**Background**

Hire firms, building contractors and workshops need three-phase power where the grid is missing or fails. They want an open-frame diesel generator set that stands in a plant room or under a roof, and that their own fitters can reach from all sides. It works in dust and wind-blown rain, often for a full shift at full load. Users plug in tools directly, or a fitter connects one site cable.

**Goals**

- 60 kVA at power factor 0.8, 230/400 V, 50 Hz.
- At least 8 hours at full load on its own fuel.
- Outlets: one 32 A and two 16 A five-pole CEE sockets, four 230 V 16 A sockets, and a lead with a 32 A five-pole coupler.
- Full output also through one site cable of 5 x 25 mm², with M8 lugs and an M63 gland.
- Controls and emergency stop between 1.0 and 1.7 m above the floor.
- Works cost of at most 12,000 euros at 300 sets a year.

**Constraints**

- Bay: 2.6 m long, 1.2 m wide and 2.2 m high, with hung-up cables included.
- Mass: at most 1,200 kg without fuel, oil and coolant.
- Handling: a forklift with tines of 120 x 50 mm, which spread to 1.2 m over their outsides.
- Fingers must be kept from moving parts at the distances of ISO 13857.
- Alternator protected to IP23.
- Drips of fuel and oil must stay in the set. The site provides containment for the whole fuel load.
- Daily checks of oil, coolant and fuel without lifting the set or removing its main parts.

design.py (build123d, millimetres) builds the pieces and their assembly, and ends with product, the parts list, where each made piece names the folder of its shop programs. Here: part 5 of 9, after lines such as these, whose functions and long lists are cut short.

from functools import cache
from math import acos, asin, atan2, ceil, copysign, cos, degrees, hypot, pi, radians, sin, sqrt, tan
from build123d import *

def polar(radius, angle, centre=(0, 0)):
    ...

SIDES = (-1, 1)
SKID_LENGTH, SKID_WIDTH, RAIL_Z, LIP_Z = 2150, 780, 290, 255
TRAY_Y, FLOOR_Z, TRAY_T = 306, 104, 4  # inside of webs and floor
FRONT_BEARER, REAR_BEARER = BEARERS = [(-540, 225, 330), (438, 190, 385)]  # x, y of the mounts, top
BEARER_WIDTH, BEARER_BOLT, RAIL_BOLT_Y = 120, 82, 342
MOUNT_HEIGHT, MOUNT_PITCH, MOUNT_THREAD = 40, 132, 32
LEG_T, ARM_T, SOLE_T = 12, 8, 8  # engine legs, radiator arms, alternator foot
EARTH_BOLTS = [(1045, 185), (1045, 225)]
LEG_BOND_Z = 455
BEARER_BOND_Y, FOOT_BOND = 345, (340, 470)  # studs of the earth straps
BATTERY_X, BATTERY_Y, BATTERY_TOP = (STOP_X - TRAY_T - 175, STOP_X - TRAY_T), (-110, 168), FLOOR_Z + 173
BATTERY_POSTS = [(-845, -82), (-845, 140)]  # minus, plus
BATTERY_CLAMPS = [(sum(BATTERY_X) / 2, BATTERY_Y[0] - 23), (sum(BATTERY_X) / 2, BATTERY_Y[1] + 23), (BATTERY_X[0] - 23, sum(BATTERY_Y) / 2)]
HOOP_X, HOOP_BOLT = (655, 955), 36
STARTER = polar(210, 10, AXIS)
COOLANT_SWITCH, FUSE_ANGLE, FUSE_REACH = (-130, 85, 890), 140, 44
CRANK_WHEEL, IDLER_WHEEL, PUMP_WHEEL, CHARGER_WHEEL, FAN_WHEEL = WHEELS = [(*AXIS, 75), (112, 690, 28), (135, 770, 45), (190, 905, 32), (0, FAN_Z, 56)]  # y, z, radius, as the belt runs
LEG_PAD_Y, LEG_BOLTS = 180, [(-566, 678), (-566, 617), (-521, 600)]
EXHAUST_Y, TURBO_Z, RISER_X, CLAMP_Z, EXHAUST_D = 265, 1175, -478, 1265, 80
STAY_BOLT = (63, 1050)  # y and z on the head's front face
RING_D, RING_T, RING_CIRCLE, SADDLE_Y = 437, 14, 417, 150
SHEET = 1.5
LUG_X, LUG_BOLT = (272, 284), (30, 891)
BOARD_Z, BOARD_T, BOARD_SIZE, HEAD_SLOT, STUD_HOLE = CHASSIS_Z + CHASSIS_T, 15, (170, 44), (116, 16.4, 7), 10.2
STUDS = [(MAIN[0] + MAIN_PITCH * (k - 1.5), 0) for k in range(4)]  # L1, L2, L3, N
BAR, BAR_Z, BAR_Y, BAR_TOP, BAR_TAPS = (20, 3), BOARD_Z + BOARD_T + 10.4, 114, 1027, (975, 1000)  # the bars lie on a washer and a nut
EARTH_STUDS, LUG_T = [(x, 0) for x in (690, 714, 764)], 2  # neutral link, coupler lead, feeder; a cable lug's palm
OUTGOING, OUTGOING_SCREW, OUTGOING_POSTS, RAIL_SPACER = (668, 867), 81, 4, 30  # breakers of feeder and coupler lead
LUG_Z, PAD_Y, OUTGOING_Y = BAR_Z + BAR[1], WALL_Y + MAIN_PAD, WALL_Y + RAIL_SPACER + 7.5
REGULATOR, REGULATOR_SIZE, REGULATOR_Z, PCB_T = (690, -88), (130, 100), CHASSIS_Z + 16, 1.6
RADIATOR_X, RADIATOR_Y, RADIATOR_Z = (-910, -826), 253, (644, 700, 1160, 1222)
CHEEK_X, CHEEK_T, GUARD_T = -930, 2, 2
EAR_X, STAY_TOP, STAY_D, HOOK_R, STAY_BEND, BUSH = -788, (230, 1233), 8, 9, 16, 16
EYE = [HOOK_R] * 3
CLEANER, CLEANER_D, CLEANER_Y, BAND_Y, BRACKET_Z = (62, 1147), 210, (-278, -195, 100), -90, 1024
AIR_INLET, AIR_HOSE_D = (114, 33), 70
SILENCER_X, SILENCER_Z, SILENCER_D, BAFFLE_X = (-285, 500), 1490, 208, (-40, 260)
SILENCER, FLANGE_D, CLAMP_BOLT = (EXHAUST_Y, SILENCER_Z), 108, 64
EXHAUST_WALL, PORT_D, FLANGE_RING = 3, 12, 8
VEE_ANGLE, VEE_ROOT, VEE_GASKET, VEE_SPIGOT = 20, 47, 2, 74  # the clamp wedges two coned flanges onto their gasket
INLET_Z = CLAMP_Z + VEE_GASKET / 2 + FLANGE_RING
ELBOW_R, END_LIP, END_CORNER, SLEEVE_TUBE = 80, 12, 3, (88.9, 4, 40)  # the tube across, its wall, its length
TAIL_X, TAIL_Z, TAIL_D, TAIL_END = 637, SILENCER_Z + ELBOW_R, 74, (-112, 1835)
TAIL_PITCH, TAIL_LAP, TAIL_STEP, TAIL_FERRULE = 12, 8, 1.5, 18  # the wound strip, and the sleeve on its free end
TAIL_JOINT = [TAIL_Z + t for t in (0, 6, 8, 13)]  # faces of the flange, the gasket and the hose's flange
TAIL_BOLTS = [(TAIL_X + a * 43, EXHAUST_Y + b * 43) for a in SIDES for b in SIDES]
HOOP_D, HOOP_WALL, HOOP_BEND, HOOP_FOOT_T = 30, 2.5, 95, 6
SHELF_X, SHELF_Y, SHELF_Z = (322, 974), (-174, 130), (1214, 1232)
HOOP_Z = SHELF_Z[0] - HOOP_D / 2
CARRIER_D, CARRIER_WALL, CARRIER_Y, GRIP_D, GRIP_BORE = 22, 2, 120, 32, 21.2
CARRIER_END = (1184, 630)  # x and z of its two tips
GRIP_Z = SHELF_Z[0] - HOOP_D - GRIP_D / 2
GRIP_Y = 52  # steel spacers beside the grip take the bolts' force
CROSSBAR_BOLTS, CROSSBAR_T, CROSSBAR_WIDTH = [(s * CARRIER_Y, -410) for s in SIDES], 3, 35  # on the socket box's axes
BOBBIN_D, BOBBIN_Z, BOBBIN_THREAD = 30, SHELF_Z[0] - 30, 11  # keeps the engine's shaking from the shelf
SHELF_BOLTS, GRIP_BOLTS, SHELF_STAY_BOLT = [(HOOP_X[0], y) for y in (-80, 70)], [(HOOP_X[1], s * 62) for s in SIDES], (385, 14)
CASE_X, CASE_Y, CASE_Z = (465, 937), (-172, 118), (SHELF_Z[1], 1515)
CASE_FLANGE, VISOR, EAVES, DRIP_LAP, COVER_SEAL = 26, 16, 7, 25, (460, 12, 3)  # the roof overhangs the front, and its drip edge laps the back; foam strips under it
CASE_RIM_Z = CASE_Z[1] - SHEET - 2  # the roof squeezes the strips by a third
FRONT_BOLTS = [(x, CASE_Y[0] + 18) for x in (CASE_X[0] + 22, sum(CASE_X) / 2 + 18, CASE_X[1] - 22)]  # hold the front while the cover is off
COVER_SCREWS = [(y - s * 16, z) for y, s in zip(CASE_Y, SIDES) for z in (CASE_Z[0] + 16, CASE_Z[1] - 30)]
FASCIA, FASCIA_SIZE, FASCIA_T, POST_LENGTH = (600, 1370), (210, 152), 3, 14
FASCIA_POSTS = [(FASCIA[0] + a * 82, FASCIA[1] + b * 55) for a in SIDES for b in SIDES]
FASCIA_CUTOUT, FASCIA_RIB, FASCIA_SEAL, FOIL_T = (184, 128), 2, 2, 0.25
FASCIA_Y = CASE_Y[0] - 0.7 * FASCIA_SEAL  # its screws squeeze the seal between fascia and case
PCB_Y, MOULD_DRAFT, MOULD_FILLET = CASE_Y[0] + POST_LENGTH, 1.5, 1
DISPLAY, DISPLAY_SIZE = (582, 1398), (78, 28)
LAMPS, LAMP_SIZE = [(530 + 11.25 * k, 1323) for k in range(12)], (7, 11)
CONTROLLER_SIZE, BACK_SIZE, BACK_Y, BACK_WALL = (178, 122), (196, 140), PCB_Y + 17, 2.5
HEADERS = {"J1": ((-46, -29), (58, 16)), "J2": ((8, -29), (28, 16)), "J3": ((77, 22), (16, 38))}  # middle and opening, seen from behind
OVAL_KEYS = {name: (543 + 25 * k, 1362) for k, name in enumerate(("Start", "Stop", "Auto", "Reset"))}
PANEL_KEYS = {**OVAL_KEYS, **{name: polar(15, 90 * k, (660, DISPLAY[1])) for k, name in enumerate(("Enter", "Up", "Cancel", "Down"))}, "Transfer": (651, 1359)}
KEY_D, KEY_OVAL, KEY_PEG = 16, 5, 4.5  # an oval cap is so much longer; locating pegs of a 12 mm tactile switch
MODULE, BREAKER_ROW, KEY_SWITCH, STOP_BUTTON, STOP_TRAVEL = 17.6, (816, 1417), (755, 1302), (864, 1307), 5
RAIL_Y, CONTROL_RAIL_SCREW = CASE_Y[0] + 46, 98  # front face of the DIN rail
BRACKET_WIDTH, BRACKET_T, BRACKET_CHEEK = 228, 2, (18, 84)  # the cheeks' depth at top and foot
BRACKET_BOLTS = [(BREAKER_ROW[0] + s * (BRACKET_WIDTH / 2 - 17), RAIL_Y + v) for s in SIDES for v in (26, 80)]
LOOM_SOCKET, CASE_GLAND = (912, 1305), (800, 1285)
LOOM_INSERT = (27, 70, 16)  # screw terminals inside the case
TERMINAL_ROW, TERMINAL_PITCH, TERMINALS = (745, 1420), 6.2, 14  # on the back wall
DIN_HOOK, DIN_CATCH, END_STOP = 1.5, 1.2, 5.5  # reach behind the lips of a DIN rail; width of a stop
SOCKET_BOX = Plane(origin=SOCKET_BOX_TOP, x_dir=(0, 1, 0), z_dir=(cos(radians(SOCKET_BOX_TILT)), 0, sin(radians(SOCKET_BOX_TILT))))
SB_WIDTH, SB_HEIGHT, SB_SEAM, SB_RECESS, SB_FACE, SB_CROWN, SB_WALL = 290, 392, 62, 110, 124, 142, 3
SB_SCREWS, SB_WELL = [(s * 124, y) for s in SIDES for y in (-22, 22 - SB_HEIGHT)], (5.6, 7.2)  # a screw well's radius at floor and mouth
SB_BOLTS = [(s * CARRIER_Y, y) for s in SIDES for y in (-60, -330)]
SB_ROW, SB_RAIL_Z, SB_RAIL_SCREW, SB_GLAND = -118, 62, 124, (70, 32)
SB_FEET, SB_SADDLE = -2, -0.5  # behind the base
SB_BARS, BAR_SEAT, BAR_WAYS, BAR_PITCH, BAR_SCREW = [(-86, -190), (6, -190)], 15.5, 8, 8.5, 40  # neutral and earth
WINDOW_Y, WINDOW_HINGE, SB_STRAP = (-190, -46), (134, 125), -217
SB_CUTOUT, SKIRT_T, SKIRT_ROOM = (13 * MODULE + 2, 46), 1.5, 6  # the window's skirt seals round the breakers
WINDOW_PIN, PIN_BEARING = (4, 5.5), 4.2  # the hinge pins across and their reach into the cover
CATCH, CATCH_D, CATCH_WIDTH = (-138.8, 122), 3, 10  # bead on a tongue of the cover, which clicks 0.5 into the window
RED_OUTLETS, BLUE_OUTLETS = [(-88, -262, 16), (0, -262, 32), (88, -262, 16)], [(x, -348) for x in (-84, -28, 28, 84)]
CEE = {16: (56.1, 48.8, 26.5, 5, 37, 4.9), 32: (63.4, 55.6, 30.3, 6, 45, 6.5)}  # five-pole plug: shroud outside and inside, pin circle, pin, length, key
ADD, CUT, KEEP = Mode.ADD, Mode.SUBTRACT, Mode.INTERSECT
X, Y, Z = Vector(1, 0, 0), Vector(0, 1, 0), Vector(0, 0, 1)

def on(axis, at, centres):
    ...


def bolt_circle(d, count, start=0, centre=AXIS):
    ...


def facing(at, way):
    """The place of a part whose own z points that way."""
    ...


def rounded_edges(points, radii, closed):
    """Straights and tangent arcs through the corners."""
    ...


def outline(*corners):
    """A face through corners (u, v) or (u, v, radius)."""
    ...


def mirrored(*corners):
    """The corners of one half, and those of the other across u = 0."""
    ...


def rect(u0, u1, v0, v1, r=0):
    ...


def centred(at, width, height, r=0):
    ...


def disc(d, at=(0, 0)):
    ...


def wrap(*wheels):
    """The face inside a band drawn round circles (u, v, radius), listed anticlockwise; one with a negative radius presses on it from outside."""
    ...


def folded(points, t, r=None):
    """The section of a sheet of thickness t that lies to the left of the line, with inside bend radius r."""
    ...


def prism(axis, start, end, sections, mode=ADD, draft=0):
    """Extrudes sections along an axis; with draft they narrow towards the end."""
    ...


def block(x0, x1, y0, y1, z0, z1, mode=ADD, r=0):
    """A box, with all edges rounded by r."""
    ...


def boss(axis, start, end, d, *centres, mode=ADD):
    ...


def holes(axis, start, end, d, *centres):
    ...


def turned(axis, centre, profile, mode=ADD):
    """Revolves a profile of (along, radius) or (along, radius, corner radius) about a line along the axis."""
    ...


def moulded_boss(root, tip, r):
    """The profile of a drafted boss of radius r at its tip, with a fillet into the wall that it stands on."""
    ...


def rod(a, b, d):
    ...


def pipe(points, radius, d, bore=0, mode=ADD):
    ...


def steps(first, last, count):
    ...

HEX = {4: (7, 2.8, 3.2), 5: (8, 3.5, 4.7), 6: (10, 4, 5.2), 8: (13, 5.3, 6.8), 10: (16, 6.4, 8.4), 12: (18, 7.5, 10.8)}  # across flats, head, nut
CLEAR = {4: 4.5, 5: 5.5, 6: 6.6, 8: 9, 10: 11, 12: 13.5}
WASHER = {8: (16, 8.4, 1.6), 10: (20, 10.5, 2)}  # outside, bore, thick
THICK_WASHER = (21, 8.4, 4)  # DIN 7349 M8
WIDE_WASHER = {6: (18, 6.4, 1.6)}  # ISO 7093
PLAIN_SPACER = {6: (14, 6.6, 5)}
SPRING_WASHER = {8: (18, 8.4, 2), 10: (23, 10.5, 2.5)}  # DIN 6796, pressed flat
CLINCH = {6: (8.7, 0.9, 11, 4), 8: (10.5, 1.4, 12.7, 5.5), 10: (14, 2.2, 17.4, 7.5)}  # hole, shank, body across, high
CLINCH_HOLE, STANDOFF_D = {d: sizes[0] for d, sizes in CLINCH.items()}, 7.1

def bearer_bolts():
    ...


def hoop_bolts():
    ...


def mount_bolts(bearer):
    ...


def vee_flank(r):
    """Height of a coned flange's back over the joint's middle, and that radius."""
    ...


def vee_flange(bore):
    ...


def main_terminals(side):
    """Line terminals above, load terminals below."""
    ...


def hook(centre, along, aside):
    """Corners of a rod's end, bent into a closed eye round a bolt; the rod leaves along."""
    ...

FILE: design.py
def make_air_element():
    y0, y1 = CLEANER_Y[0] + 9, CLEANER_Y[2] - 3
    with BuildPart() as part:
        prism("Y", y0, y1, outline(*[polar(72 - 14 * (k % 2), 5 * k, CLEANER) for k in range(72)]))
        for a, b in ((y0, y0 + 12), (y1 - 12, y1)):
            boss("Y", a, b, 150, CLEANER)
        holes("Y", y0 + 12, y1, 90, CLEANER)
    return part.part


def make_rain_cap():
    with BuildPart() as part:
        turned("Z", AIR_INLET, [(1252, 51), (1252, 55), (1268, 55), (1268, 51), (1326, 51), (1308, 112), (1282, 114), (1282, 118), (1311, 116, 3), (1313, 102), (1341, 50, 160), (1341, 0), (1336, 0), (1330, 48), (1262, 48), (1262, 51)])
        prism("Z", 1268, 1280, [Pos(*AIR_INLET) * Rot(0, 0, 30 * k) * rect(50, 54, -1.5, 1.5) for k in range(12)])  # ribs of the neck
        boss("Y", AIR_INLET[1] - 12, AIR_INLET[1] + 12, 9, (AIR_INLET[0] + 58, 1260))  # screw of its band
        prism("Z", 1284, 1318, [Pos(*AIR_INLET) * Rot(0, 0, 45 * k) * rect(40, 56, -14, 14) for k in range(8)], CUT)
    return part.part


def make_air_hose():
    x, z = CLEANER
    with BuildPart() as part:
        pipe([(x, CLEANER_Y[2] + 8, z), (x, EXHAUST_Y, z), (-85, EXHAUST_Y, TURBO_Z), (-160, EXHAUST_Y, TURBO_Z)], [75, 150], AIR_HOSE_D + 12, AIR_HOSE_D)
    return part.part


def make_silencer_shell():
    with BuildPart() as part:
        boss("X", *SILENCER_X, SILENCER_D, SILENCER)
        holes("X", *SILENCER_X, SILENCER_D - 2 * SHEET, SILENCER)
    return part.part


@cache
def make_silencer_end():
    """A dish whose lip laps the shell's end."""
    with BuildPart() as part:
        revolve(Plane.XZ * folded([(SILENCER_D / 2, END_LIP), (SILENCER_D / 2, 0), (EXHAUST_D / 2, 0)], SHEET, END_CORNER), Axis.Z)
    return part.part


@cache
def make_baffle():
    with BuildPart() as part:
        boss("X", -1, 1, SILENCER_D - 2 * SHEET - 0.5)
        holes("X", -1, 1, EXHAUST_D)
        holes("X", -1, 1, 28, *bolt_circle(144, 8, centre=(0, 0)))
    return part.part


def inlet_route():
    return [(RISER_X, EXHAUST_Y, INLET_Z), (RISER_X, *SILENCER), (BAFFLE_X[0] + 60, *SILENCER)], 135


def outlet_route():
    return [(BAFFLE_X[1] - 60, *SILENCER), (TAIL_X - ELBOW_R, *SILENCER)], 0


def sleeve_places():
    return [*[facing((x + s * (END_CORNER + SHEET), *SILENCER), X * s) for x, s in zip(SILENCER_X, SIDES)], Pos(RISER_X, EXHAUST_Y, INLET_Z)]


def perforations(baffle, side):
    """Cross holes, which make a resonator of the chamber at each end."""
    return [(Vector(baffle + side * (30 + 25 * k), *SILENCER), (Y, Z)[k % 2]) for k in range(6)]


def exhaust_pipe(route, ports):
    with BuildPart() as part:
        pipe(*route, EXHAUST_D, EXHAUST_D - 2 * EXHAUST_WALL)
        add([rod(at - way * EXHAUST_D, at + way * EXHAUST_D, PORT_D) for at, way in ports], mode=CUT)
    return part.part


def make_inlet_pipe():
    return exhaust_pipe(inlet_route(), perforations(BAFFLE_X[0], -1))


def make_outlet_pipe():
    return exhaust_pipe(outlet_route(), perforations(BAFFLE_X[1], 1))


def make_weld_elbow():
    with BuildPart() as part:
        pipe([(TAIL_X - ELBOW_R, *SILENCER), (TAIL_X, *SILENCER), (TAIL_X, EXHAUST_Y, TAIL_Z)], ELBOW_R, EXHAUST_D, EXHAUST_D - 2 * EXHAUST_WALL)
    return part.part


def make_inlet_flange():
    with BuildPart() as part:
        turned("X", (0, 0), vee_flange(VEE_SPIGOT))
    return part.part


@cache
def make_clamp_half():
    r, (half, lip), wall = FLANGE_D / 2 + 1.5, vee_flank(VEE_ROOT + 1), 2  # the groove's floor stays clear of the rims
    with BuildPart() as part:
        turned("Z", (0, 0), mirrored(vee_flank(r), (half, lip), (half + wall, lip), (vee_flank(r + wall)[0] + wall, r + wall, wall)))
        for s in SIDES:
            block(s * r, s * (CLAMP_BOLT + 7), 0, 10, -7, 7)
        block(-80, 80, -60, 2, -12, 12, CUT)
        holes("Y", 0, 10, CLEAR[6], *[(s * CLAMP_BOLT, 0) for s in SIDES])
    return part.part


def tail_flange(z0, z1):
    prism("Z", z0, z1, rect(TAIL_X - 56, TAIL_X + 56, EXHAUST_Y - 56, EXHAUST_Y + 56, 13))
    holes("Z", z0, z1, CLEAR[8], *TAIL_BOLTS)


def make_outlet_flange(faces=TAIL_JOINT[:2]):
    with BuildPart() as part:
        tail_flange(*faces)
        holes("Z", *faces, EXHAUST_D - 8, (TAIL_X, EXHAUST_Y))
    return part.part


def make_tailpipe():
    route, radii = [(x, EXHAUST_Y, z) for x, z in ((TAIL_X, TAIL_JOINT[2]), (TAIL_X, 1705), (462, 1884), (110, 1845), TAIL_END)], [250, 230, 900]
    path = Wire(rounded_edges(route, [0, *radii, 0], False))
    end = TAIL_LAP / 2 / path.length
    laps = [Plane(origin=path @ u, x_dir=Y, z_dir=path % u) for u in steps(end, 1 - end, 2 * round(path.length / TAIL_PITCH) + 1)]
    with BuildPart() as part:
        for inner in (0, 1):
            with Locations(*laps[inner::2]):
                Cylinder(TAIL_D / 2 - TAIL_STEP * inner, TAIL_LAP)
        add(rod(path @ 1, path @ 1 - (path % 1) * TAIL_FERRULE, TAIL_D + 2))
        tail_flange(*TAIL_JOINT[2:])
        pipe(route, radii, TAIL_D - 8, mode=CUT)
    return part.part


# ---------------------------------------------------------------- Stand


def hoop_route(x):
    return [(x, y, z) for y, z in mirrored((RAIL_BOLT_Y, RAIL_Z + HOOP_FOOT_T), (RAIL_BOLT_Y, HOOP_Z))], HOOP_BEND


def hoop(x, bolts):
    with BuildPart() as part:
        pipe(*hoop_route(x), HOOP_D, HOOP_D - 2 * HOOP_WALL)
        holes("Z", HOOP_Z - HOOP_D, HOOP_Z + HOOP_D, CLEAR[6], *bolts)
    return part.part


def make_inner_hoop():
    return hoop(HOOP_X[0], SHELF_BOLTS)


def make_outer_hoop():
    return hoop(HOOP_X[1], GRIP_BOLTS)


@cache
def make_hoop_foot():
    with BuildPart() as part:
        prism("Z", 0, HOOP_FOOT_T, rect(-50, 50, -28, 28, 6))
        holes("Z", 0, HOOP_FOOT_T, CLEAR[8], (-HOOP_BOLT, 0), (0, 0), (HOOP_BOLT, 0))  # the middle one vents the tube
    return part.part


def make_shelf():
    with BuildPart() as part:
        prism("Z", *SHELF_Z, rect(*SHELF_X, *SHELF_Y, 2))
        holes("Z", *SHELF_Z, CLEAR[6], *SHELF_BOLTS, *GRIP_BOLTS, *BRACKET_BOLTS)
        holes("Z", *SHELF_Z, CLEAR[8], SHELF_STAY_BOLT)
        holes("Z", *SHELF_Z, CLINCH[6][2] + 2, *FRONT_BOLTS)  # room for the control case's clinch nuts
    return part.part


def make_shelf_bobbin():
    with BuildPart() as part:
        boss("Z", BOBBIN_Z, SHELF_Z[0], BOBBIN_D, SHELF_STAY_BOLT)
        for face, s in ((BOBBIN_Z, 1), (SHELF_Z[0], -1)):
            holes("Z", face, face + s * BOBBIN_THREAD, 8, SHELF_STAY_BOLT)
    return part.part


def shelf_stay_route():
    x, (y, z), (u, v), top = LUG_X[1] + HEX[8][2] + STAY_D / 2, LUG_BOLT, SHELF_STAY_BOLT, BOBBIN_Z - STAY_D / 2
    return [*hook((x, y, z), Z, -Y), (x, y - HOOK_R, z + 30), (u - 48, v + HOOK_R, top), *hook((u, v, top), -X, Y)[::-1]], [*EYE, STAY_BEND, STAY_BEND, *EYE]


def make_shelf_stay():
    with BuildPart() as part:
        pipe(*shelf_stay_route(), STAY_D)
    return part.part


def silencer_stay_route():
    x, (y, z), top = LUG_X[0] - STAY_D / 2, LUG_BOLT, SILENCER_Z - (SILENCER_D + STAY_D) / 2
    return [*hook((x, y, z), Z, -Y), (x, y - HOOK_R, z + 24), (232, y - 5, z + 70), (236, EXHAUST_Y, top), (190, EXHAUST_Y, top)], [*EYE, *[STAY_BEND] * 3]


def make_silencer_stay():
    with BuildPart() as part:
        pipe(*silencer_stay_route(), STAY_D)
    return part.part


def on_box(x, y, z):
    return SOCKET_BOX.from_local_coords((x, y, z))


def carrier_route():
    def side(y):
        return [Vector(CARRIER_END[0], y, CARRIER_END[1]), *[on_box(y, v, SB_SADDLE - CARRIER_D / 2) for v in (-466, 22)], (HOOP_X[1], y, GRIP_Z)]

    return [*side(-CARRIER_Y), *side(CARRIER_Y)[::-1]], 2 * CARRIER_D


def make_carrier():
    with BuildPart() as part:
        pipe(*carrier_route(), CARRIER_D, CARRIER_D - 2 * CARRIER_WALL)
        holes("Z", GRIP_Z - GRIP_D, GRIP_Z + GRIP_D, CLEAR[6], *GRIP_BOLTS)
        add([rod(on_box(x, y, 1), on_box(x, y, -CARRIER_D - 1), CLEAR[6]) for x, y in SB_BOLTS + CROSSBAR_BOLTS], mode=CUT)
    return part.part


def crossbar_edge():
    """Foot and top of the flange that lies behind the carrier."""
    return [on_box(0, CROSSBAR_BOLTS[0][1] + v, SB_SADDLE - CARRIER_D) for v in (-20, 14)]


def make_crossbar():  # welded to the outer hoop's far leg, it holds the carrier's lower end against the push and pull of plugs
    heel, toe = crossbar_edge()
    z, back, front, reach = heel.Z, heel.X - CROSSBAR_WIDTH - 10, heel.X - 10, CARRIER_Y + 20
    with BuildPart() as part:
        prism("Z", z, z + CROSSBAR_T, outline((back, -reach, 6), (back, RAIL_BOLT_Y + 10, 25), (HOOP_X[1], RAIL_BOLT_Y + 10), (HOOP_X[1], RAIL_BOLT_Y - 24, 3), (front, RAIL_BOLT_Y - 50, 15), (front, -reach)))
        prism("Y", -reach, reach, folded([(back + 10, z), (heel.X, z), (toe.X, toe.Z)], CROSSBAR_T))
        holes("Z", z, z + CROSSBAR_T, HOOP_D, (HOOP_X[1], RAIL_BOLT_Y))
        add([rod(on_box(x, y, -CARRIER_D), on_box(x, y, -CARRIER_D - 2 * CROSSBAR_T), CLEAR[6]) for x, y in CROSSBAR_BOLTS], mode=CUT)
    return part.part


def carrier_tips():
    route, _ = carrier_route()
    return [(tip, (tip - bend).normalized()) for tip, bend in (route[:2], route[:-3:-1])]


@cache
def make_tube_plug():
    r, bore = CARRIER_D / 2, CARRIER_D / 2 - CARRIER_WALL
    ribs = [corner for z in (-11, -7.5, -4) for corner in ((z, bore - 1.5), (z + 1, bore), (z + 2, bore), (z + 2, bore - 1.5))]
    with BuildPart() as part:
        turned("Z", (0, 0), [(0, 0), (0, bore - 3), (-11, bore - 3), *ribs, (0, bore - 1.5), (0, r), (3, r, 2), (3, 0)])
    return part.part


def make_carrier_grip():
    with BuildPart() as part:
        ridges = [(y, GRIP_D / 2 - 2 * (k % 2)) for k, y in enumerate(steps(-32, 32, 9))]
        turned("Y", (HOOP_X[1], GRIP_Z), [(-GRIP_Y, GRIP_BORE / 2), (-GRIP_Y, GRIP_D / 2, 3), *ridges, (GRIP_Y, GRIP_D / 2, 3), (GRIP_Y, GRIP_BORE / 2)])
    return part.part


# ---------------------------------------------------------------- Control box


def loom_socket_screws():
    return [(LOOM_SOCKET[0], LOOM_SOCKET[1] + s * 46) for s in SIDES]


def case_wall(y, way):
    """Flanges for the cover's screws and seal, which point along way."""
    x0, x1, reach = CASE_X[0] + SHEET, CASE_X[1] - SHEET, y + way * CASE_FLANGE
    prism("Z", CASE_Z[0] + 7, CASE_RIM_Z - 4, folded([(x0, reach), (x0, y), (x1, y), (x1, reach)][::way], SHEET))
    prism("X", x0 + 4, x1 - 4, folded([(y + way * (COVER_SEAL[1] + 4), CASE_RIM_Z), (y, CASE_RIM_Z), (y, CASE_RIM_Z - 10)][::way], SHEET))
    holes("X", *CASE_X, 3.8, *COVER_SCREWS)


def make_control_front():  # comes off, with the controller unplugged, to bare the breakers' terminals
    y, floor = CASE_Y[0], CASE_Z[0] + SHEET
    with BuildPart() as part:
        case_wall(y, 1)
        prism("X", CASE_X[0] + SHEET + 4, CASE_X[1] - SHEET - 4, folded([(y, floor + 10), (y, floor), (y + CASE_FLANGE + 2, floor)], SHEET))
        prism("Y", y, y + SHEET, [centred(FASCIA, *FASCIA_CUTOUT, 3), centred(BREAKER_ROW, 10 * MODULE + 2, 46)], CUT)
        holes("Y", y, y + SHEET, 22.5, KEY_SWITCH, STOP_BUTTON)  # for 22 mm devices
        holes("Z", floor, floor + SHEET, CLEAR[6], *FRONT_BOLTS)
    return part.part


def make_control_case():
    (y0, y1), z0 = CASE_Y, CASE_Z[0]
    with BuildPart() as part:
        case_wall(y1, -1)
        prism("X", CASE_X[0] + SHEET + 4, CASE_X[1] - SHEET - 4, folded([(y0, z0), (y1, z0), (y1, z0 + 10)], SHEET))
        holes("Y", y1 - SHEET, y1, 32.3, CASE_GLAND)  # gland hole M32
        prism("Y", y1 - SHEET, y1, centred(LOOM_SOCKET, LOOM_INSERT[0] + 2, LOOM_INSERT[1] + 2, 2), CUT)
        holes("Y", y1 - SHEET, y1, CLEAR[5], *loom_socket_screws())
        holes("Y", y1 - SHEET, y1, CLEAR[6], *terminal_rail_screws())
        holes("Z", z0, z0 + SHEET, CLEAR[6], *SHELF_BOLTS, *BRACKET_BOLTS)
        holes("Z", z0, z0 + SHEET, CLINCH_HOLE[6], *FRONT_BOLTS)
    return part.part


def make_control_cover():
    (x0, x1), (z0, z1), front, back = CASE_X, CASE_Z, CASE_Y[0] - VISOR, CASE_Y[1] + EAVES
    with BuildPart() as part:
        prism("Y", front, back - 4, folded([(x1, z0 + 1), (x1, z1), (x0, z1), (x0, z0 + 1)], SHEET))
        prism("X", x0, x1, outline((front, z0), (CASE_Y[0], z0), (front, z1 - 12)), CUT)
        prism("X", x0 + 5, x1 - 5, folded([(back, z1 - 10), (back, z1), (back - 10, z1)], SHEET))
        prism("Y", back - SHEET, back, rect(x0, x1, z1 - DRIP_LAP, z1 - 4, 1))
        holes("X", x0, x1, CLEAR[5], *COVER_SCREWS)
    return part.part


@cache
def make_cover_seal():
    with BuildPart() as part:
        prism("Z", 0, COVER_SEAL[2], centred((0, 0), *COVER_SEAL[:2]))
    return part.part


def cap_outline(d, oval):
    return wrap(*[(s * KEY_OVAL / 2, 0, d / 2) for s in SIDES]) if oval else disc(d)


def make_fascia():
    y, face, rib = FASCIA_Y, FASCIA_Y - FASCIA_T, [size - 0.4 for size in FASCIA_CUTOUT]
    openings = [centred(DISPLAY, DISPLAY_SIZE[0] + 1, DISPLAY_SIZE[1] + 1, 1), *[Pos(*p) * cap_outline(KEY_D + 1, name in OVAL_KEYS) for name, p in PANEL_KEYS.items()], *[centred(p, *LAMP_SIZE, 1) for p in LAMPS]]
    with BuildPart() as part:
        prism("Y", y, face, centred(FASCIA, *FASCIA_SIZE, 4), draft=MOULD_DRAFT)
        chamfer(part.edges().group_by(Axis.Y)[0], 1)
        prism("Y", y, y + 3, centred(FASCIA, *rib, 3) - centred(FASCIA, *[size - 2 * FASCIA_RIB for size in rib], 1))  # locates it in the case
        for post in FASCIA_POSTS:
            turned("Y", post, moulded_boss(y, PCB_Y, 3.1))
        prism("Y", PCB_Y, y, [disc(2.4, p) for p in FASCIA_POSTS], CUT, 0.6)
        prism("Y", y, face, openings, CUT, MOULD_DRAFT)
    return part.part


def make_fascia_foil():  # one sealed face over display, keys and lamps
    with BuildPart() as part:
        prism("Y", FASCIA_Y - FASCIA_T - FOIL_T, FASCIA_Y - FASCIA_T, centred(FASCIA, *[size - 6 for size in FASCIA_SIZE], 2))
    return part.part


def make_fascia_seal():
    with BuildPart() as part:
        prism("Y", FASCIA_Y, FASCIA_Y + FASCIA_SEAL, centred(FASCIA, *[size + 14 for size in FASCIA_CUTOUT], 6) - centred(FASCIA, *FASCIA_CUTOUT, 3))
    return part.part


def from_behind(place):
    """A place of the fascia on the controller's board, whose parts face the back."""
    return (FASCIA[0] - place[0], place[1] - FASCIA[1])


def make_controller_board():
    with BuildPart() as part:
        prism("Z", 0, PCB_T, centred((0, 0), *CONTROLLER_SIZE, 3))
        holes("Z", 0, PCB_T, 3.2, *map(from_behind, FASCIA_POSTS))
        holes("Z", 0, PCB_T, 1.8, *(from_behind((x, z + s * KEY_PEG)) for x, z in PANEL_KEYS.values() for s in SIDES))
    return part.part


def back_body(t):
    """The shape of the controller's back at a depth t under its skin."""
    with BuildPart() as part:
        prism("Y", CASE_Y[0] + SHEET, BACK_Y - t, centred(FASCIA, BACK_SIZE[0] - 2 * t, BACK_SIZE[1] - 2 * t, 6 - t), draft=MOULD_DRAFT)
        fillet(part.edges().group_by(Axis.Y)[-1], 3.5 - t)
    return part.part


def make_controller_back():
    skin, room, seat = back_body(0), back_body(BACK_WALL), PCB_Y + PCB_T
    with BuildPart() as part:
        add(skin)
        add(room, mode=CUT)
        for post in FASCIA_POSTS:  # screw wells
            turned("Y", post, moulded_boss(BACK_Y - BACK_WALL, seat, 5.5))
            turned("Y", post, [(seat, 0), (seat, 1.7), (seat + BACK_WALL, 1.7), (seat + BACK_WALL, 3.8, MOULD_FILLET), (BACK_Y, 4.2), (BACK_Y, 0)], CUT)
        prism("Y", BACK_Y - BACK_WALL, BACK_Y, [centred((FASCIA[0] - u, FASCIA[1] + v), *size, 2) for (u, v), size in HEADERS.values()], CUT)
    return part.part


def make_display():
    with BuildPart() as part:
        prism("Y", FASCIA_Y - FASCIA_T + 0.5, PCB_Y, centred(DISPLAY, *DISPLAY_SIZE, 1))
        prism("Y", CASE_Y[0] + 4, PCB_Y, centred(DISPLAY, 90, 38))
    return part.part


@cache
def make_panel_key(oval=False):
    with BuildPart() as part:
        block(-6, 6, -6, 6, 0, 4)
        boss("Z", -1.5, 0, 1.6, (0, -KEY_PEG), (0, KEY_PEG))
        boss("Z", 4, 12, 6)
        prism("Z", 12, PCB_Y - FASCIA_Y + FASCIA_T, cap_outline(KEY_D, oval))
        fillet(part.edges().group_by(Axis.Z)[-1], 1)
    return part.part

def rail_screws():
    return [(BREAKER_ROW[0] + s * CONTROL_RAIL_SCREW, BREAKER_ROW[1]) for s in SIDES]


def make_rail_bracket():  # a channel whose cheeks stand on bolted feet
    (x, z), y, floor, (top, foot) = BREAKER_ROW, RAIL_Y + 7.5, CASE_Z[0] + SHEET, BRACKET_CHEEK
    x0, x1 = x - BRACKET_WIDTH / 2, x + BRACKET_WIDTH / 2
    with BuildPart() as part:
        prism("Z", floor + 6, z + 25, folded([(x0, y + foot), (x0, y), (x1, y), (x1, y + foot)], BRACKET_T))
        prism("X", x0, x1, outline((y + foot, floor + 20), (y + foot, z + 25), (y + top, z + 25), (y + top, z - 15, 20)), CUT)
        for edge, s in ((x0, 1), (x1, -1)):
            prism("Y", y + 7, y + foot, folded([(edge, floor + 10), (edge, floor), (edge + s * 28, floor)][::s], BRACKET_T))
        holes("Z", floor, floor + BRACKET_T, CLEAR[6], *BRACKET_BOLTS)
        holes("Y", y, y + BRACKET_T, CLEAR[6], *rail_screws())
        prism("Y", y, y + BRACKET_T, rect(x - 88, x + 88, floor + 36, z - 45, 8), CUT)
    return part.part


@cache
def make_din_rail(screw, count=2, hole=5.3):  # DIN rail 35 x 7.5, its lips' front face on z = 0
    with BuildPart() as part:
        prism("X", -screw - 9, screw + 9, folded(mirrored((17.5, 0), (12.5, 0), (12.5, -6.5)), 1, 0.8))
        holes("Z", -8, 0, hole, *[(x, 0) for x in steps(-screw, screw, count)])
    return part.part


def pole_places(poles):
    return [(k - (poles - 1) / 2) * MODULE for k in range(poles)]


def terminal_screws(poles, *sides):
    return [(x, s * 34) for x in pole_places(poles) for s in sides]


def din_foot(half):
    """Corners from one side of a device to the other: a sprung catch with its lead-in, the rail's recess and a fixed hook."""
    catch = [(-half, -5), (-21.5, -5), (-21.5, 6), (-19.5, 6), (-19.5, -5), (-17.65, -5), (DIN_CATCH - 17.5, -2), (DIN_CATCH - 17.5, -1.1), (-17.65, -1.1)]
    return [*catch, (-17.65, 0), (17.65, 0), (17.65, -1.1), (17.5 - DIN_HOOK, -1.1), (17.5 - DIN_HOOK, -2.5), (17.65, -5), (half, -5)]


def modular_body(poles, combed=False):
    """The floor of its DIN foot lies on z = 0."""
    half = poles * MODULE / 2 - 0.05
    prism("X", -half, half, outline(*din_foot(42), *mirrored((42, 44, 3), (22.5, 44), (22.5, 58, 2))))
    captive = terminal_screws(poles, -1) if combed else terminal_screws(poles, *SIDES)
    holes("Z", 37.5, 44, 8.6, *captive)
    prism("Z", 37.5, 40.5, [disc(7, p) - centred(p, 5, 1) - centred(p, 1, 4) for p in captive])  # heads of the captive screws
    if combed:
        holes("Z", 35, 44, 8.6, *terminal_screws(poles, 1))
        holes("Z", 29, 35, 4, *terminal_screws(poles, 1))
    prism("Z", 14, 24, [centred((x, s * 38), 8, 8) for x in pole_places(poles) for s in SIDES], CUT)
    prism("Z", 28, 30, [centred((x, s * 36), 5, 12) for x in pole_places(poles) for s in SIDES], CUT)  # second clamp, for a comb's pin


@cache
def make_breaker(poles, combed=False):
    with BuildPart() as part:
        modular_body(poles, combed)
        for x in pole_places(poles - 1):
            block(x - 0.3, x + 0.3, -23, 23, 57, 58, CUT)
    return part.part


def make_leakage_relay():
    dials = [(x, 11) for x in steps(-16.5, 16.5, 4)]
    with BuildPart() as part:
        modular_body(3)
        prism("Z", 55, 58, [disc(8, p) - disc(6, p) for p in dials] + [centred(p, 1, 4.5) for p in dials], CUT)
    return part.part


@cache
def make_toggle(poles):
    with BuildPart() as part:
        prism("X", 3 - poles * MODULE / 2, poles * MODULE / 2 - 3, outline((-13, 58), (1, 58), (2, 65, 1), (-3, 66, 1), (-6, 61)))
    return part.part


@cache
def make_terminal_block():
    half = TERMINAL_PITCH / 2 - 0.05
    with BuildPart() as part:
        prism("X", -half, half, outline(*din_foot(24), *mirrored((24, 26, 2), (13, 39, 2))))
        for s in SIDES:
            block(-2, 2, s * 24, s * 12, 16, 22, CUT)
            holes("Z", 28, 39, 4, (0, s * 8))
    return part.part


@cache
def make_end_stop():
    with BuildPart() as part:
        prism("X", -END_STOP / 2, END_STOP / 2, outline(*din_foot(24), *mirrored((24, 14, 2), (10, 28, 2))))
    return part.part


def terminal_rail_screws():
    return [(TERMINAL_ROW[0] + s * CONTROL_RAIL_SCREW, TERMINAL_ROW[1]) for s in SIDES]


def panel_device(bezel):
    """A 22 mm device, the panel's face on z = 0."""
    turned("Z", (0, 0), [(-42, 0), (-42, 10), (-16, 10), (-16, 11), (0, 11), *bezel])


def make_stop_switch():
    with BuildPart() as part:
        panel_device([(0, 45), (1.5, 45), (1.5, 15), (14, 15), (14, 8), (-10, 8), (-10, 0)])
    return part.part


def make_stop_mushroom():
    with BuildPart() as part:
        turned("Z", (0, 0), [(STOP_TRAVEL - 10, 0), (STOP_TRAVEL - 10, 7.95), (15 + STOP_TRAVEL, 7.95), (15 + STOP_TRAVEL, 20), (31, 20, 4), (34, 0)])
    return part.part


def make_key_switch():
    with BuildPart() as part:
        panel_device([(0, 15), (10, 14, 2), (10, 9), (-8, 9), (-8, 0)])
        prism("Z", 0, 1.5, rect(-15, 15, 0, 28, 2) - disc(26))  # blank legend plate
    return part.part


def make_switch_key():
    with BuildPart() as part:
        boss("Z", -8, 11, 17.9)
        prism("X", -1.5, 1.5, outline((-4, 10), (4, 10), (4, 15), (10, 18, 2), (10, 32, 5), (-10, 32, 5), (-10, 18, 2), (-4, 15)))
    return part.part


def make_loom_socket():
    y = CASE_Y[1]
    with BuildPart() as part:
        prism("Y", y, y + 14, centred(LOOM_SOCKET, 44, 112, 5))
        prism("Y", y, y + 52, centred(LOOM_SOCKET, 40, 82, 8))
        prism("Y", y - LOOM_INSERT[2], y, centred(LOOM_SOCKET, *LOOM_INSERT[:2], 2))
        for s in SIDES:  # locking levers
            boss("X", LOOM_SOCKET[0] - 25, LOOM_SOCKET[0] + 25, 14, (y + 34, LOOM_SOCKET[1] + s * 44))
        holes("Y", y, y + 14, 5, *loom_socket_screws())
    return part.part


# ---------------------------------------------------------------- Socket box


def box_rim(t):
    """The outline at the seam, grown by t."""
    return rect(-t - SB_WIDTH / 2, SB_WIDTH / 2 + t, -t - SB_HEIGHT, t, 14 + t)


def box_shell(z, inset, mode=ADD):
    """From the seam to the level z, with draft."""
    def rim(level):
        t = inset + abs(level - SB_SEAM) * tan(radians(MOULD_DRAFT))
        return (Pos(0, 0, level) * box_rim(-t)).outer_wire()

    add(Solid.make_loft([rim(SB_SEAM), rim(z)], ruled=True), mode=mode)


def seam_rib(part, z):
    prism("Z", SB_SEAM, z, box_rim(3))
    fillet(part.faces().filter_by(Plane.XY).filter_by_position(Axis.Z, z - 0.1, z + 0.1)[0].inner_wires()[0].edges(), MOULD_FILLET)


def crown(inset):
    """Section of the box's arched front."""
    radius = 900
    return disc(2 * (radius - inset), (0, SB_CROWN - radius))


def bar_screws():
    return [(x + s * BAR_SCREW, y) for x, y in SB_BARS for s in SIDES]


@cache
def make_terminal_bar():
    ways = [(k - (BAR_WAYS - 1) / 2) * BAR_PITCH for k in range(BAR_WAYS)]
    with BuildPart() as part:
        prism("Z", 0, 3, centred((0, 0), 2 * BAR_SCREW + 10, 14, 3))
        prism("Z", 3, 22, centred((0, 0), BAR_WAYS * BAR_PITCH + 2, 14, 1))
        holes("Z", 0, 3, CLEAR[4], (-BAR_SCREW, 0), (BAR_SCREW, 0))
        holes("Y", -7, 7, 6, *[(x, 12) for x in ways])
        holes("Z", 18, 22, 6, *[(x, 0) for x in ways])
    return part.part


def base_room():
    with BuildPart() as part:
        box_shell(SB_WALL, SB_WALL)
        fillet(part.edges().group_by(Axis.Z)[0], 1.5)
        for place, top in base_posts():
            turned("Z", place, [(top - 12.5, 0), (top - 12.5, 1.6), (top, 1.65), *moulded_boss(SB_WALL, top, 4.5)[1:]], CUT)
    return part.part


def base_posts():
    return [*[(p, SB_SEAM) for p in SB_SCREWS], *[((s * SB_RAIL_SCREW, SB_ROW), SB_RAIL_Z - 7.5) for s in SIDES], *[(p, BAR_SEAT) for p in bar_screws()]]


def make_socket_base():  # without its foamed-in gasket
    room = base_room()
    with BuildPart() as part:
        box_shell(0, 0)
        fillet(part.edges().group_by(Axis.Z)[0], 3)
        seam_rib(part, SB_SEAM - 4)
        for place in SB_BOLTS:  # feet, which bed on the carrier's tubes
            turned("Z", place, moulded_boss(0, SB_FEET, 7))
        holes("Y", -SB_HEIGHT, 0, CARRIER_D, *[(s * CARRIER_Y, SB_SADDLE - CARRIER_D / 2) for s in SIDES])
        add(room, mode=CUT)
        for place, top in base_posts():
            if top > BAR_SEAT:  # cored from the back
                turned("Z", place, [(0, 0), (0, 2.2 + top / 40), (top - 15, 2.6), (top - 15, 0)], CUT)
        holes("Z", SB_FEET, SB_WALL, CLEAR[6], *SB_BOLTS)
        holes("Y", -SB_HEIGHT, 5 - SB_HEIGHT, 32.3, SB_GLAND)  # gland hole M32
    return part.part


def creases(shape, level):
    """The edges above a level at which two faces meet at an angle."""
    normals = {}
    for face in shape.faces():
        for edge in face.edges():
            normals.setdefault(edge, []).append(face.normal_at(edge @ 0.5))
    return [edge for edge, ways in normals.items() if (edge @ 0.5).Z > level and ways[0].get_angle(ways[-1]) > 10]


def cover_body(t):
    """The cover's shape at a depth t under its skin."""
    (y0, y1), lean = WINDOW_Y, 50 * tan(radians(MOULD_DRAFT))
    with BuildPart() as part:
        box_shell(SB_CROWN + 2, t)
        prism("Y", -SB_HEIGHT - 5, 5, crown(t), KEEP)
        for a, b, z in ((y0 - t, y1 + t, SB_RECESS - t), (-500, y0 - 24 + t, SB_FACE - t)):
            prism("X", -200, 200, outline((a, z, MOULD_FILLET + t), (b, z, MOULD_FILLET + t), (b + lean, z + 50), (a - lean, z + 50)), CUT)
        fillet(creases(part.part, SB_RECESS - 2 * SB_WALL), MOULD_FILLET if t else SB_WALL)
    return part.part


def cover_room():
    body = cover_body(SB_WALL)
    with BuildPart() as part:
        add(body)
        for place in SB_SCREWS:
            turned("Z", place, [(SB_SEAM, 0), (SB_SEAM, SB_WELL[0] + 2.2), (SB_CROWN, SB_WELL[1] + 2.2), (SB_CROWN, 0)], CUT)
        fillet(creases(part.part, SB_RECESS), MOULD_FILLET)
        for places, r in ((red_outlet_screws(), 4.2), (blue_outlet_screws(), 3)):  # bosses
            for place in places:
                turned("Z", place, moulded_boss(SB_FACE - SB_WALL, SB_FACE - 10, r), CUT)
    return part.part


def make_socket_cover():
    (y0, y1), skin, room = WINDOW_Y, cover_body(0), cover_room()
    with BuildPart() as part:
        add(skin)
        seam_rib(part, SB_SEAM + 3)
        add(room, mode=CUT)
        for place in SB_SCREWS:
            turned("Z", place, [(SB_SEAM, 0), (SB_SEAM, 2.3), (SB_SEAM + 3, 2.3), (SB_SEAM + 3, SB_WELL[0], MOULD_FILLET), (SB_CROWN, SB_WELL[1]), (SB_CROWN, 0)], CUT)
        prism("Z", SB_RECESS, CATCH[1], centred((CATCH[0] + 0.6, SB_ROW), 2.4, CATCH_WIDTH + 1), draft=MOULD_DRAFT)
        boss("Y", SB_ROW - CATCH_WIDTH / 2, SB_ROW + CATCH_WIDTH / 2, CATCH_D, CATCH)
        prism("Z", SB_RECESS - 5, SB_RECESS, centred((0, SB_ROW), *SB_CUTOUT), CUT)
        holes("Y", y0 - 5, y1 + 5, PIN_BEARING, WINDOW_HINGE)
        holes("Z", SB_FACE - 5, SB_FACE, 56, *[p[:2] for p in RED_OUTLETS])
        holes("Z", SB_FACE - 5, SB_FACE, 43, *BLUE_OUTLETS)
        prism("Z", SB_FACE, SB_FACE - 10, [disc(3.4, p) for p in red_outlet_screws()] + [disc(2.4, p) for p in blue_outlet_screws()], CUT, 0.6)
    return part.part


def window_skirt():  # in one with its sealing lip
    with BuildPart() as part:
        for s, mode in ((1, ADD), (-1, CUT)):
            prism("Z", SB_RECESS, SB_CROWN, centred((0, SB_ROW), *[size + 2 * SKIRT_ROOM + s * SKIRT_T for size in SB_CUTOUT], 5 + s * SKIRT_T / 2), mode, -s * 0.75)
        prism("Y", *WINDOW_Y, crown(SB_WALL / 2), KEEP)
    return part.part


def catch_slot():
    return centred((SB_ROW, CATCH[1]), CATCH_WIDTH + 2, CATCH_D - 0.4, 0.5)


def make_window():
    skirt = window_skirt()
    y0, y1, edge, (x, z), lean = WINDOW_Y[0] + 0.5, WINDOW_Y[1] - 0.5, 2 - SB_WIDTH / 2, WINDOW_HINGE, 40 * tan(radians(MOULD_DRAFT))
    arch = (crown(SB_WALL) & outline((edge + SB_WALL, SB_RECESS), (200, SB_RECESS), (200, SB_RECESS + 40), (edge + SB_WALL + lean, SB_RECESS + 40))).face()
    with BuildPart() as part:
        prism("Z", SB_RECESS, SB_CROWN + 1, rect(edge, x + 5, y0, y1), draft=MOULD_DRAFT)
        prism("Y", y0, y1, crown(0), KEEP)
        fillet(part.edges().sort_by_distance((edge, SB_ROW, SB_CROWN))[0], SB_WALL)
        chamfer(part.edges().filter_by(Axis.X).group_by(Axis.Z)[0], 0.5)
        prism("Y", y0, y1, arch.fillet_2d(MOULD_FILLET, arch.vertices().sort_by_distance((edge, SB_CROWN))[:1]), CUT)
        add(skirt)
        for a, b in ((y0, y0 + 11), (y1, y1 - 11)):  # knuckles
            prism("Y", a, b, outline((x - 4.2, z - 4.5, 4), (x + 4.2, z - 4.5, 4), (x + 4.45, z + 6), (x - 4.45, z + 6)))
            boss("Y", a + copysign(WINDOW_PIN[1], a - b), b, WINDOW_PIN[0], WINDOW_HINGE)
        prism("X", edge, CATCH[0], catch_slot(), CUT)
        prism("Z", SB_CROWN - 10, SB_CROWN - 2, centred((edge + 20, SB_ROW), 3, 36, 1.2), draft=MOULD_DRAFT)  # finger grip
    return part.part


def make_box_strap():
    def loop(t):
        edge = SB_WIDTH / 2
        half = [(CARRIER_Y, SB_SADDLE - CARRIER_D / 2, CARRIER_D / 2), (edge - 3, 1, 2.2), (edge - 3, SB_SEAM, 6.2), (edge - 4, SB_FACE - 2, 3.2)]
        return wrap(*[(u, v, r + t) for u, v, r in mirrored(*half)])

    with BuildPart() as part:
        prism("Y", SB_STRAP - 2.3, SB_STRAP + 2.3, loop(1.2) - loop(0))
    return part.part


@cache
def make_dowel(d, length):
    with BuildPart() as part:
        boss("Z", 0, length, d)
    return part.part


def outlet_holes(amps):
    u, v = (33, 35) if amps else (22.5, 23)
    return [(a * u, b * v) for a in SIDES for b in SIDES]


def red_outlet_screws():
    return [(x + u, y + v) for x, y, amps in RED_OUTLETS for u, v in outlet_holes(amps)]


def blue_outlet_screws():
    return [(x + u, y + v) for x, y in BLUE_OUTLETS for u, v in outlet_holes(0)]


def cee_mouth(amps, top):
    """CEE five-pole socket: groove for the shroud, keyway at the bottom, contact tubes."""
    outside, inside, circle, pin, length, key = CEE[amps]
    prism("Z", top - length - 1, top, (disc(outside + 1.2) + rect(-3.6, 3.6, -outside / 2 - key - 0.6, 0)) - disc(inside - 2), CUT)
    for k, place in enumerate(bolt_circle(circle, 5, 270, (0, 0))):
        holes("Z", top - length - 1, top, pin + 0.3 + 2 * (k == 0), place)


def outlet_size(amps):
    """Radius and height of an outlet's collar; 0 amps stands for the blue single-phase one."""
    return (CEE[amps][0] / 2 + 5, CEE[amps][4] + 5) if amps else (23, 16)


def lid_hinge(amps):
    r, top = outlet_size(amps)
    return (r + 6, top + 2)


def hinge_lugs(amps):
    (r, top), (y, z) = outlet_size(amps), lid_hinge(amps)
    for s in SIDES:
        prism("X", s * 9.2, s * 14, outline((r - 6, top - 14), (y + 4, top - 8), (y + 4, z + 4, 3), (y - 4, z + 4, 3), (y - 4, top - 1), (r - 6, top - 1)))
    boss("X", -14, 14, 3, (y, z))


@cache
def make_outlet(amps):
    r, top = outlet_size(amps)
    with BuildPart() as part:
        prism("Z", 0, 4, centred((0, 0), *((80, 84) if amps else (54, 56)), 6))
        holes("Z", 0, 4, 4.5 if amps else 3.2, *outlet_holes(amps))
        boss("Z", 0, top, 2 * r)
        boss("Z", -26, 0, 54 if amps else 42)
        hinge_lugs(amps)
        if amps:
            block(-7, 7, -r - 5, 0, 0, top)
            cee_mouth(amps, top)
        else:
            holes("Z", top - 17.5, top, 39)
            holes("Z", -20, top, 5.2, (-9.5, 0), (9.5, 0))
    return part.part


@cache
def make_outlet_lid(amps):
    (r, top), (y, z) = outlet_size(amps), lid_hinge(amps)
    with BuildPart() as part:
        turned("Z", (0, 0), [(top, 0), (top, r + 1.5), (top + 9, r + 1.5, 4), (top + 12, 0)])
        if not amps:
            prism("Z", top, top + 7, rect(-r - 1, r + 1, -r - 4, r + 1, 17))
        block(-9, 9, -r - 10, y, top, top + 6, r=2)
        boss("X", -9, 9, 9, (y, z))
        holes("X", -9, 9, 3.1, (y, z))
    return part.part


def make_coupler():
    r, top = outlet_size(32)
    with BuildPart() as part:
        turned("Z", (0, 0), [(-92, 0), (-92, 30), (-30, 36), (-30, 41), (-16, 41, 3), (-12, r), (top, r), (top, 0)])
        for z in (-4, 6):  # grip rings
            boss("Z", z, z + 3, 2 * r + 4)
        prism("Z", -80, -30, [Rot(0, 0, 45 * k) * rect(28, 37, -2, 2) for k in range(8)])
        hinge_lugs(32)
        block(-7, 7, -r - 5, 0, 0, top)
        cee_mouth(32, top)
    return part.part


def make_coupler_nut():
    with BuildPart() as part:
        turned("Z", (0, 0), [(-138, 0), (-138, 25, 8), (-92, 29), (-92, 0)])
        holes("Z", -138, -100, 8, *bolt_circle(59, 10, centre=(0, 0)))
    return part.part


# ---------------------------------------------------------------- Fastenings: (piece, point on the bearing face, way out)


def bolted(piece, points, way, grip=0):
    """With a grip, each bolt has a nut on the far face."""
    nut = "Nut " + piece.split()[-1].split("x")[0]
    return [(piece, p, way) for p in points] + [(nut, p - way * grip, -way) for p in points if grip]


def both_sides(piece, y, centres, grip=0):
    return [row for s in SIDES for row in bolted(piece, on("Y", s * y, centres), Y * s, grip)]


def glands(points, way, wall, piece="Gland M32"):
    return bolted(piece, points, way) + bolted("Lock nut M32", [p - way * wall for p in points], -way)


def stacked(points, way, *layers):
    """Washers, nuts and bolts, one on the other; a number is the room of a bar or cable lug."""
    rows, height = [], 0
    for layer in layers[:-1]:
        if isinstance(layer, str):
            kind, size = layer.split(" M")
            rows += [(layer, p + way * height, way) for p in points]
            layer = {"Nut": HEX, "Washer": {**WASHER, 8: THICK_WASHER}, "Wide washer": WIDE_WASHER, "Spring washer": SPRING_WASHER, "Spacer": PLAIN_SPACER}[kind][int(size)][2]
        height += layer
    return rows + [(layers[-1], p + way * height, way) for p in points]


def earth_studs(points, way, grip):
    return bolted(f"Bolt M8x{5 * ceil((grip + 23) / 5)}", [p - way * grip for p in points], -way, grip)


def earth_nuts(points, way):
    return stacked(points, way, HEX[8][2] + LUG_T, "Spring washer M8", "Nut M8")


def bar_taps(level, bars):
    return [Vector(STUDS[k][0], BAR_Y, BAR_TAPS[level]) for k in bars]


def mount_tops(lift):
    return [Vector(x, s * y, z + MOUNT_HEIGHT + t + lift) for (x, y, z), t in zip(BEARERS, (LEG_T, SOLE_T)) for s in SIDES]


def on_panel(at, y=CASE_Y[0]):
    return Pos(at[0], y, at[1]) * Rot(90, 0, 0)


def clip_place(at, way):
    return Plane(origin=at, x_dir=X if way == Y else Y, z_dir=way).location


def in_box(x=0, y=0, z=0):
    return SOCKET_BOX.location * Pos(x, y, z)


def control_way(module):
    return on_panel((BREAKER_ROW[0] + module * MODULE, BREAKER_ROW[1]), RAIL_Y)


def outgoing_way(module):
    """The rail stands upright, and the breakers' line sides face the main breaker."""
    return Plane(origin=(OUTGOING[0], OUTGOING_Y, OUTGOING[1] + module * MODULE), x_dir=-Z, z_dir=Y).location


def back_way(x):
    return on_panel((x, TERMINAL_ROW[1]), CASE_Y[1] - SHEET - 7.5)


def terminal_way(k):
    return back_way(CASE_GLAND[0] + k * TERMINAL_PITCH)


def socket_way(module):
    return in_box(module * MODULE, SB_ROW, SB_RAIL_Z)


def comb_screws(breakers):
    """The supply side's terminal screws of breakers (poles, place); their tips bear on the comb's pins."""
    return [("Terminal screw", (place * Pos(*p, 37.5)).position, place.z_axis.direction) for poles, place in breakers for p in terminal_screws(poles, 1)]


CONTROL_ROW = [(3, control_way(-3.5)), (3, control_way(-0.5)), (2, control_way(2)), (2, control_way(4))]  # leakage relay, sensing, 230 V and 12 V supplies
RELAY_ROW = [(2, back_way(TERMINAL_ROW[0] + k * MODULE)) for k in (-4.7, -2.7, -0.7)]  # fuel, start, trip
END_STOPS = [RELAY_ROW[0][1] * Pos(-MODULE - END_STOP / 2, 0, 0), *[terminal_way(s * TERMINALS / 2) * Pos(s * END_STOP / 2, 0, 0) for s in SIDES]]
SOCKET_ROW = [(3, socket_way(k)) for k in (-5, -2, 1)] + [(1, socket_way(k)) for k in (3, 4, 5, 6)]
OUTGOING_ROW = [(4, outgoing_way(k)) for k in (-2, 2)]  # feeder, coupler lead
SOLENOID_STUD, EARTH_POST, CHARGER_STUD = Vector(-205, STARTER[0] + 8, STARTER[1] + 76), Vector(-265, *STARTER), Vector(-470, CHARGER_WHEEL[0] + 20, CHARGER_WHEEL[1])
CLAMP_STUDS = [Vector(x + 28, y, BATTERY_TOP + 14) for x, y in BATTERY_POSTS]
FUSE_WAY = Vector(0, *polar(1, FUSE_ANGLE))
BOX_OUT, BOX_UP = SOCKET_BOX.z_dir, SOCKET_BOX.y_dir
SB_INLET = on_box(SB_GLAND[0], (SB_SEAM - SB_GLAND[1]) * tan(radians(MOULD_DRAFT)) - SB_HEIGHT, SB_GLAND[1]), (-BOX_UP).rotate(Axis.Y, MOULD_DRAFT)
CHEEK_Y, STAY_TOPS, STAY_FEET = RADIATOR_Y + CHEEK_T, [(s * STAY_TOP[0], STAY_TOP[1]) for s in SIDES], [(s * STAY_BOLT[0], STAY_BOLT[1]) for s in SIDES]
EYE_GRIP, ON_WIRES = STAY_D + THICK_WASHER[2], ("Wide washer M6", "Bolt M6x20")
BONDS = {  # studs of the earth straps: face, way out, grip
    "front bearer": (Vector(FRONT_BEARER[0], BEARER_BOND_Y, FRONT_BEARER[2]), Z, TRAY_T), "rear bearer": (Vector(REAR_BEARER[0], BEARER_BOND_Y, REAR_BEARER[2]), Z, TRAY_T),
    "leg": (Vector(FRONT_BEARER[0], LEG_PAD_Y + ARM_T + LEG_T, LEG_BOND_Z), Y, LEG_T), "foot": (Vector(FOOT_BOND[0], SADDLE_Y, FOOT_BOND[1]), Y, SOLE_T)}
NETS = ("L1", "L2", "L3", "N")
CABLE_LUGS = {  # mm2, stud, point on the face under it, the stud's way, the wire's way
    **{f"stator {net}": (25, 10, at, Z, -Y) for net, at in zip(NETS, on("Z", LUG_Z, STUDS))},
    "minus post": (50, 10, CLAMP_STUDS[0], Z, X), "plus post": (50, 10, CLAMP_STUDS[1], Z, X), "starter minus": (50, 10, EARTH_POST, -X, -Z), "starter plus": (50, 10, SOLENOID_STUD, -X, Y),
    "charge in": (16, 10, SOLENOID_STUD - X * LUG_T, -X, Z), "charge out": (16, 8, CHARGER_STUD, X, Y),
    "star point": (25, 10, Vector(*STUDS[3], LUG_Z + LUG_T), Z, X),
    **{f"main {net}": (25, 8, at, -Y, -Z) for net, at in zip(NETS, on("Y", PAD_Y + LUG_T, main_terminals(-1)))},
    **{name: (mm2, 8, at, Z, out) for (name, mm2, out), at in zip((("star earth", 25, -X), ("lead earth", 6, Y), ("feeder earth", 16, Y)), on("Z", BOARD_Z + HEX[8][2], EARTH_STUDS))},
    **{name: (16, 8, at + way * HEX[8][2], way, -Y if name == "rear bearer" else X) for name, (at, way, _) in BONDS.items()}}
FASTENINGS = {
    **{f"{name} stud": earth_studs([at], way, grip) for name, (at, way, grip) in BONDS.items()},
    "strap nuts": [row for at, way, _ in BONDS.values() for row in earth_nuts([at], way)],
    "earth studs": both_sides("Bolt M10x30", TRAY_Y + TRAY_T, EARTH_BOLTS, TRAY_T),
    "Tray nuts": bolted("Clinch nut M8", on("Z", RAIL_Z - TRAY_T, hoop_bolts()), -Z) + bolted("Clinch nut M10", on("Z", RAIL_Z - TRAY_T, bearer_bolts()), -Z),
    **{f"{end} bearer nuts": bolted("Clinch nut M8", on("Z", which[2] - TRAY_T, mount_bolts(which)), -Z) for end, which in zip(("Front", "Rear"), BEARERS)},
    "battery": bolted("Nyloc nut M8", on("Z", FLOOR_Z + 2, BATTERY_CLAMPS), Z),
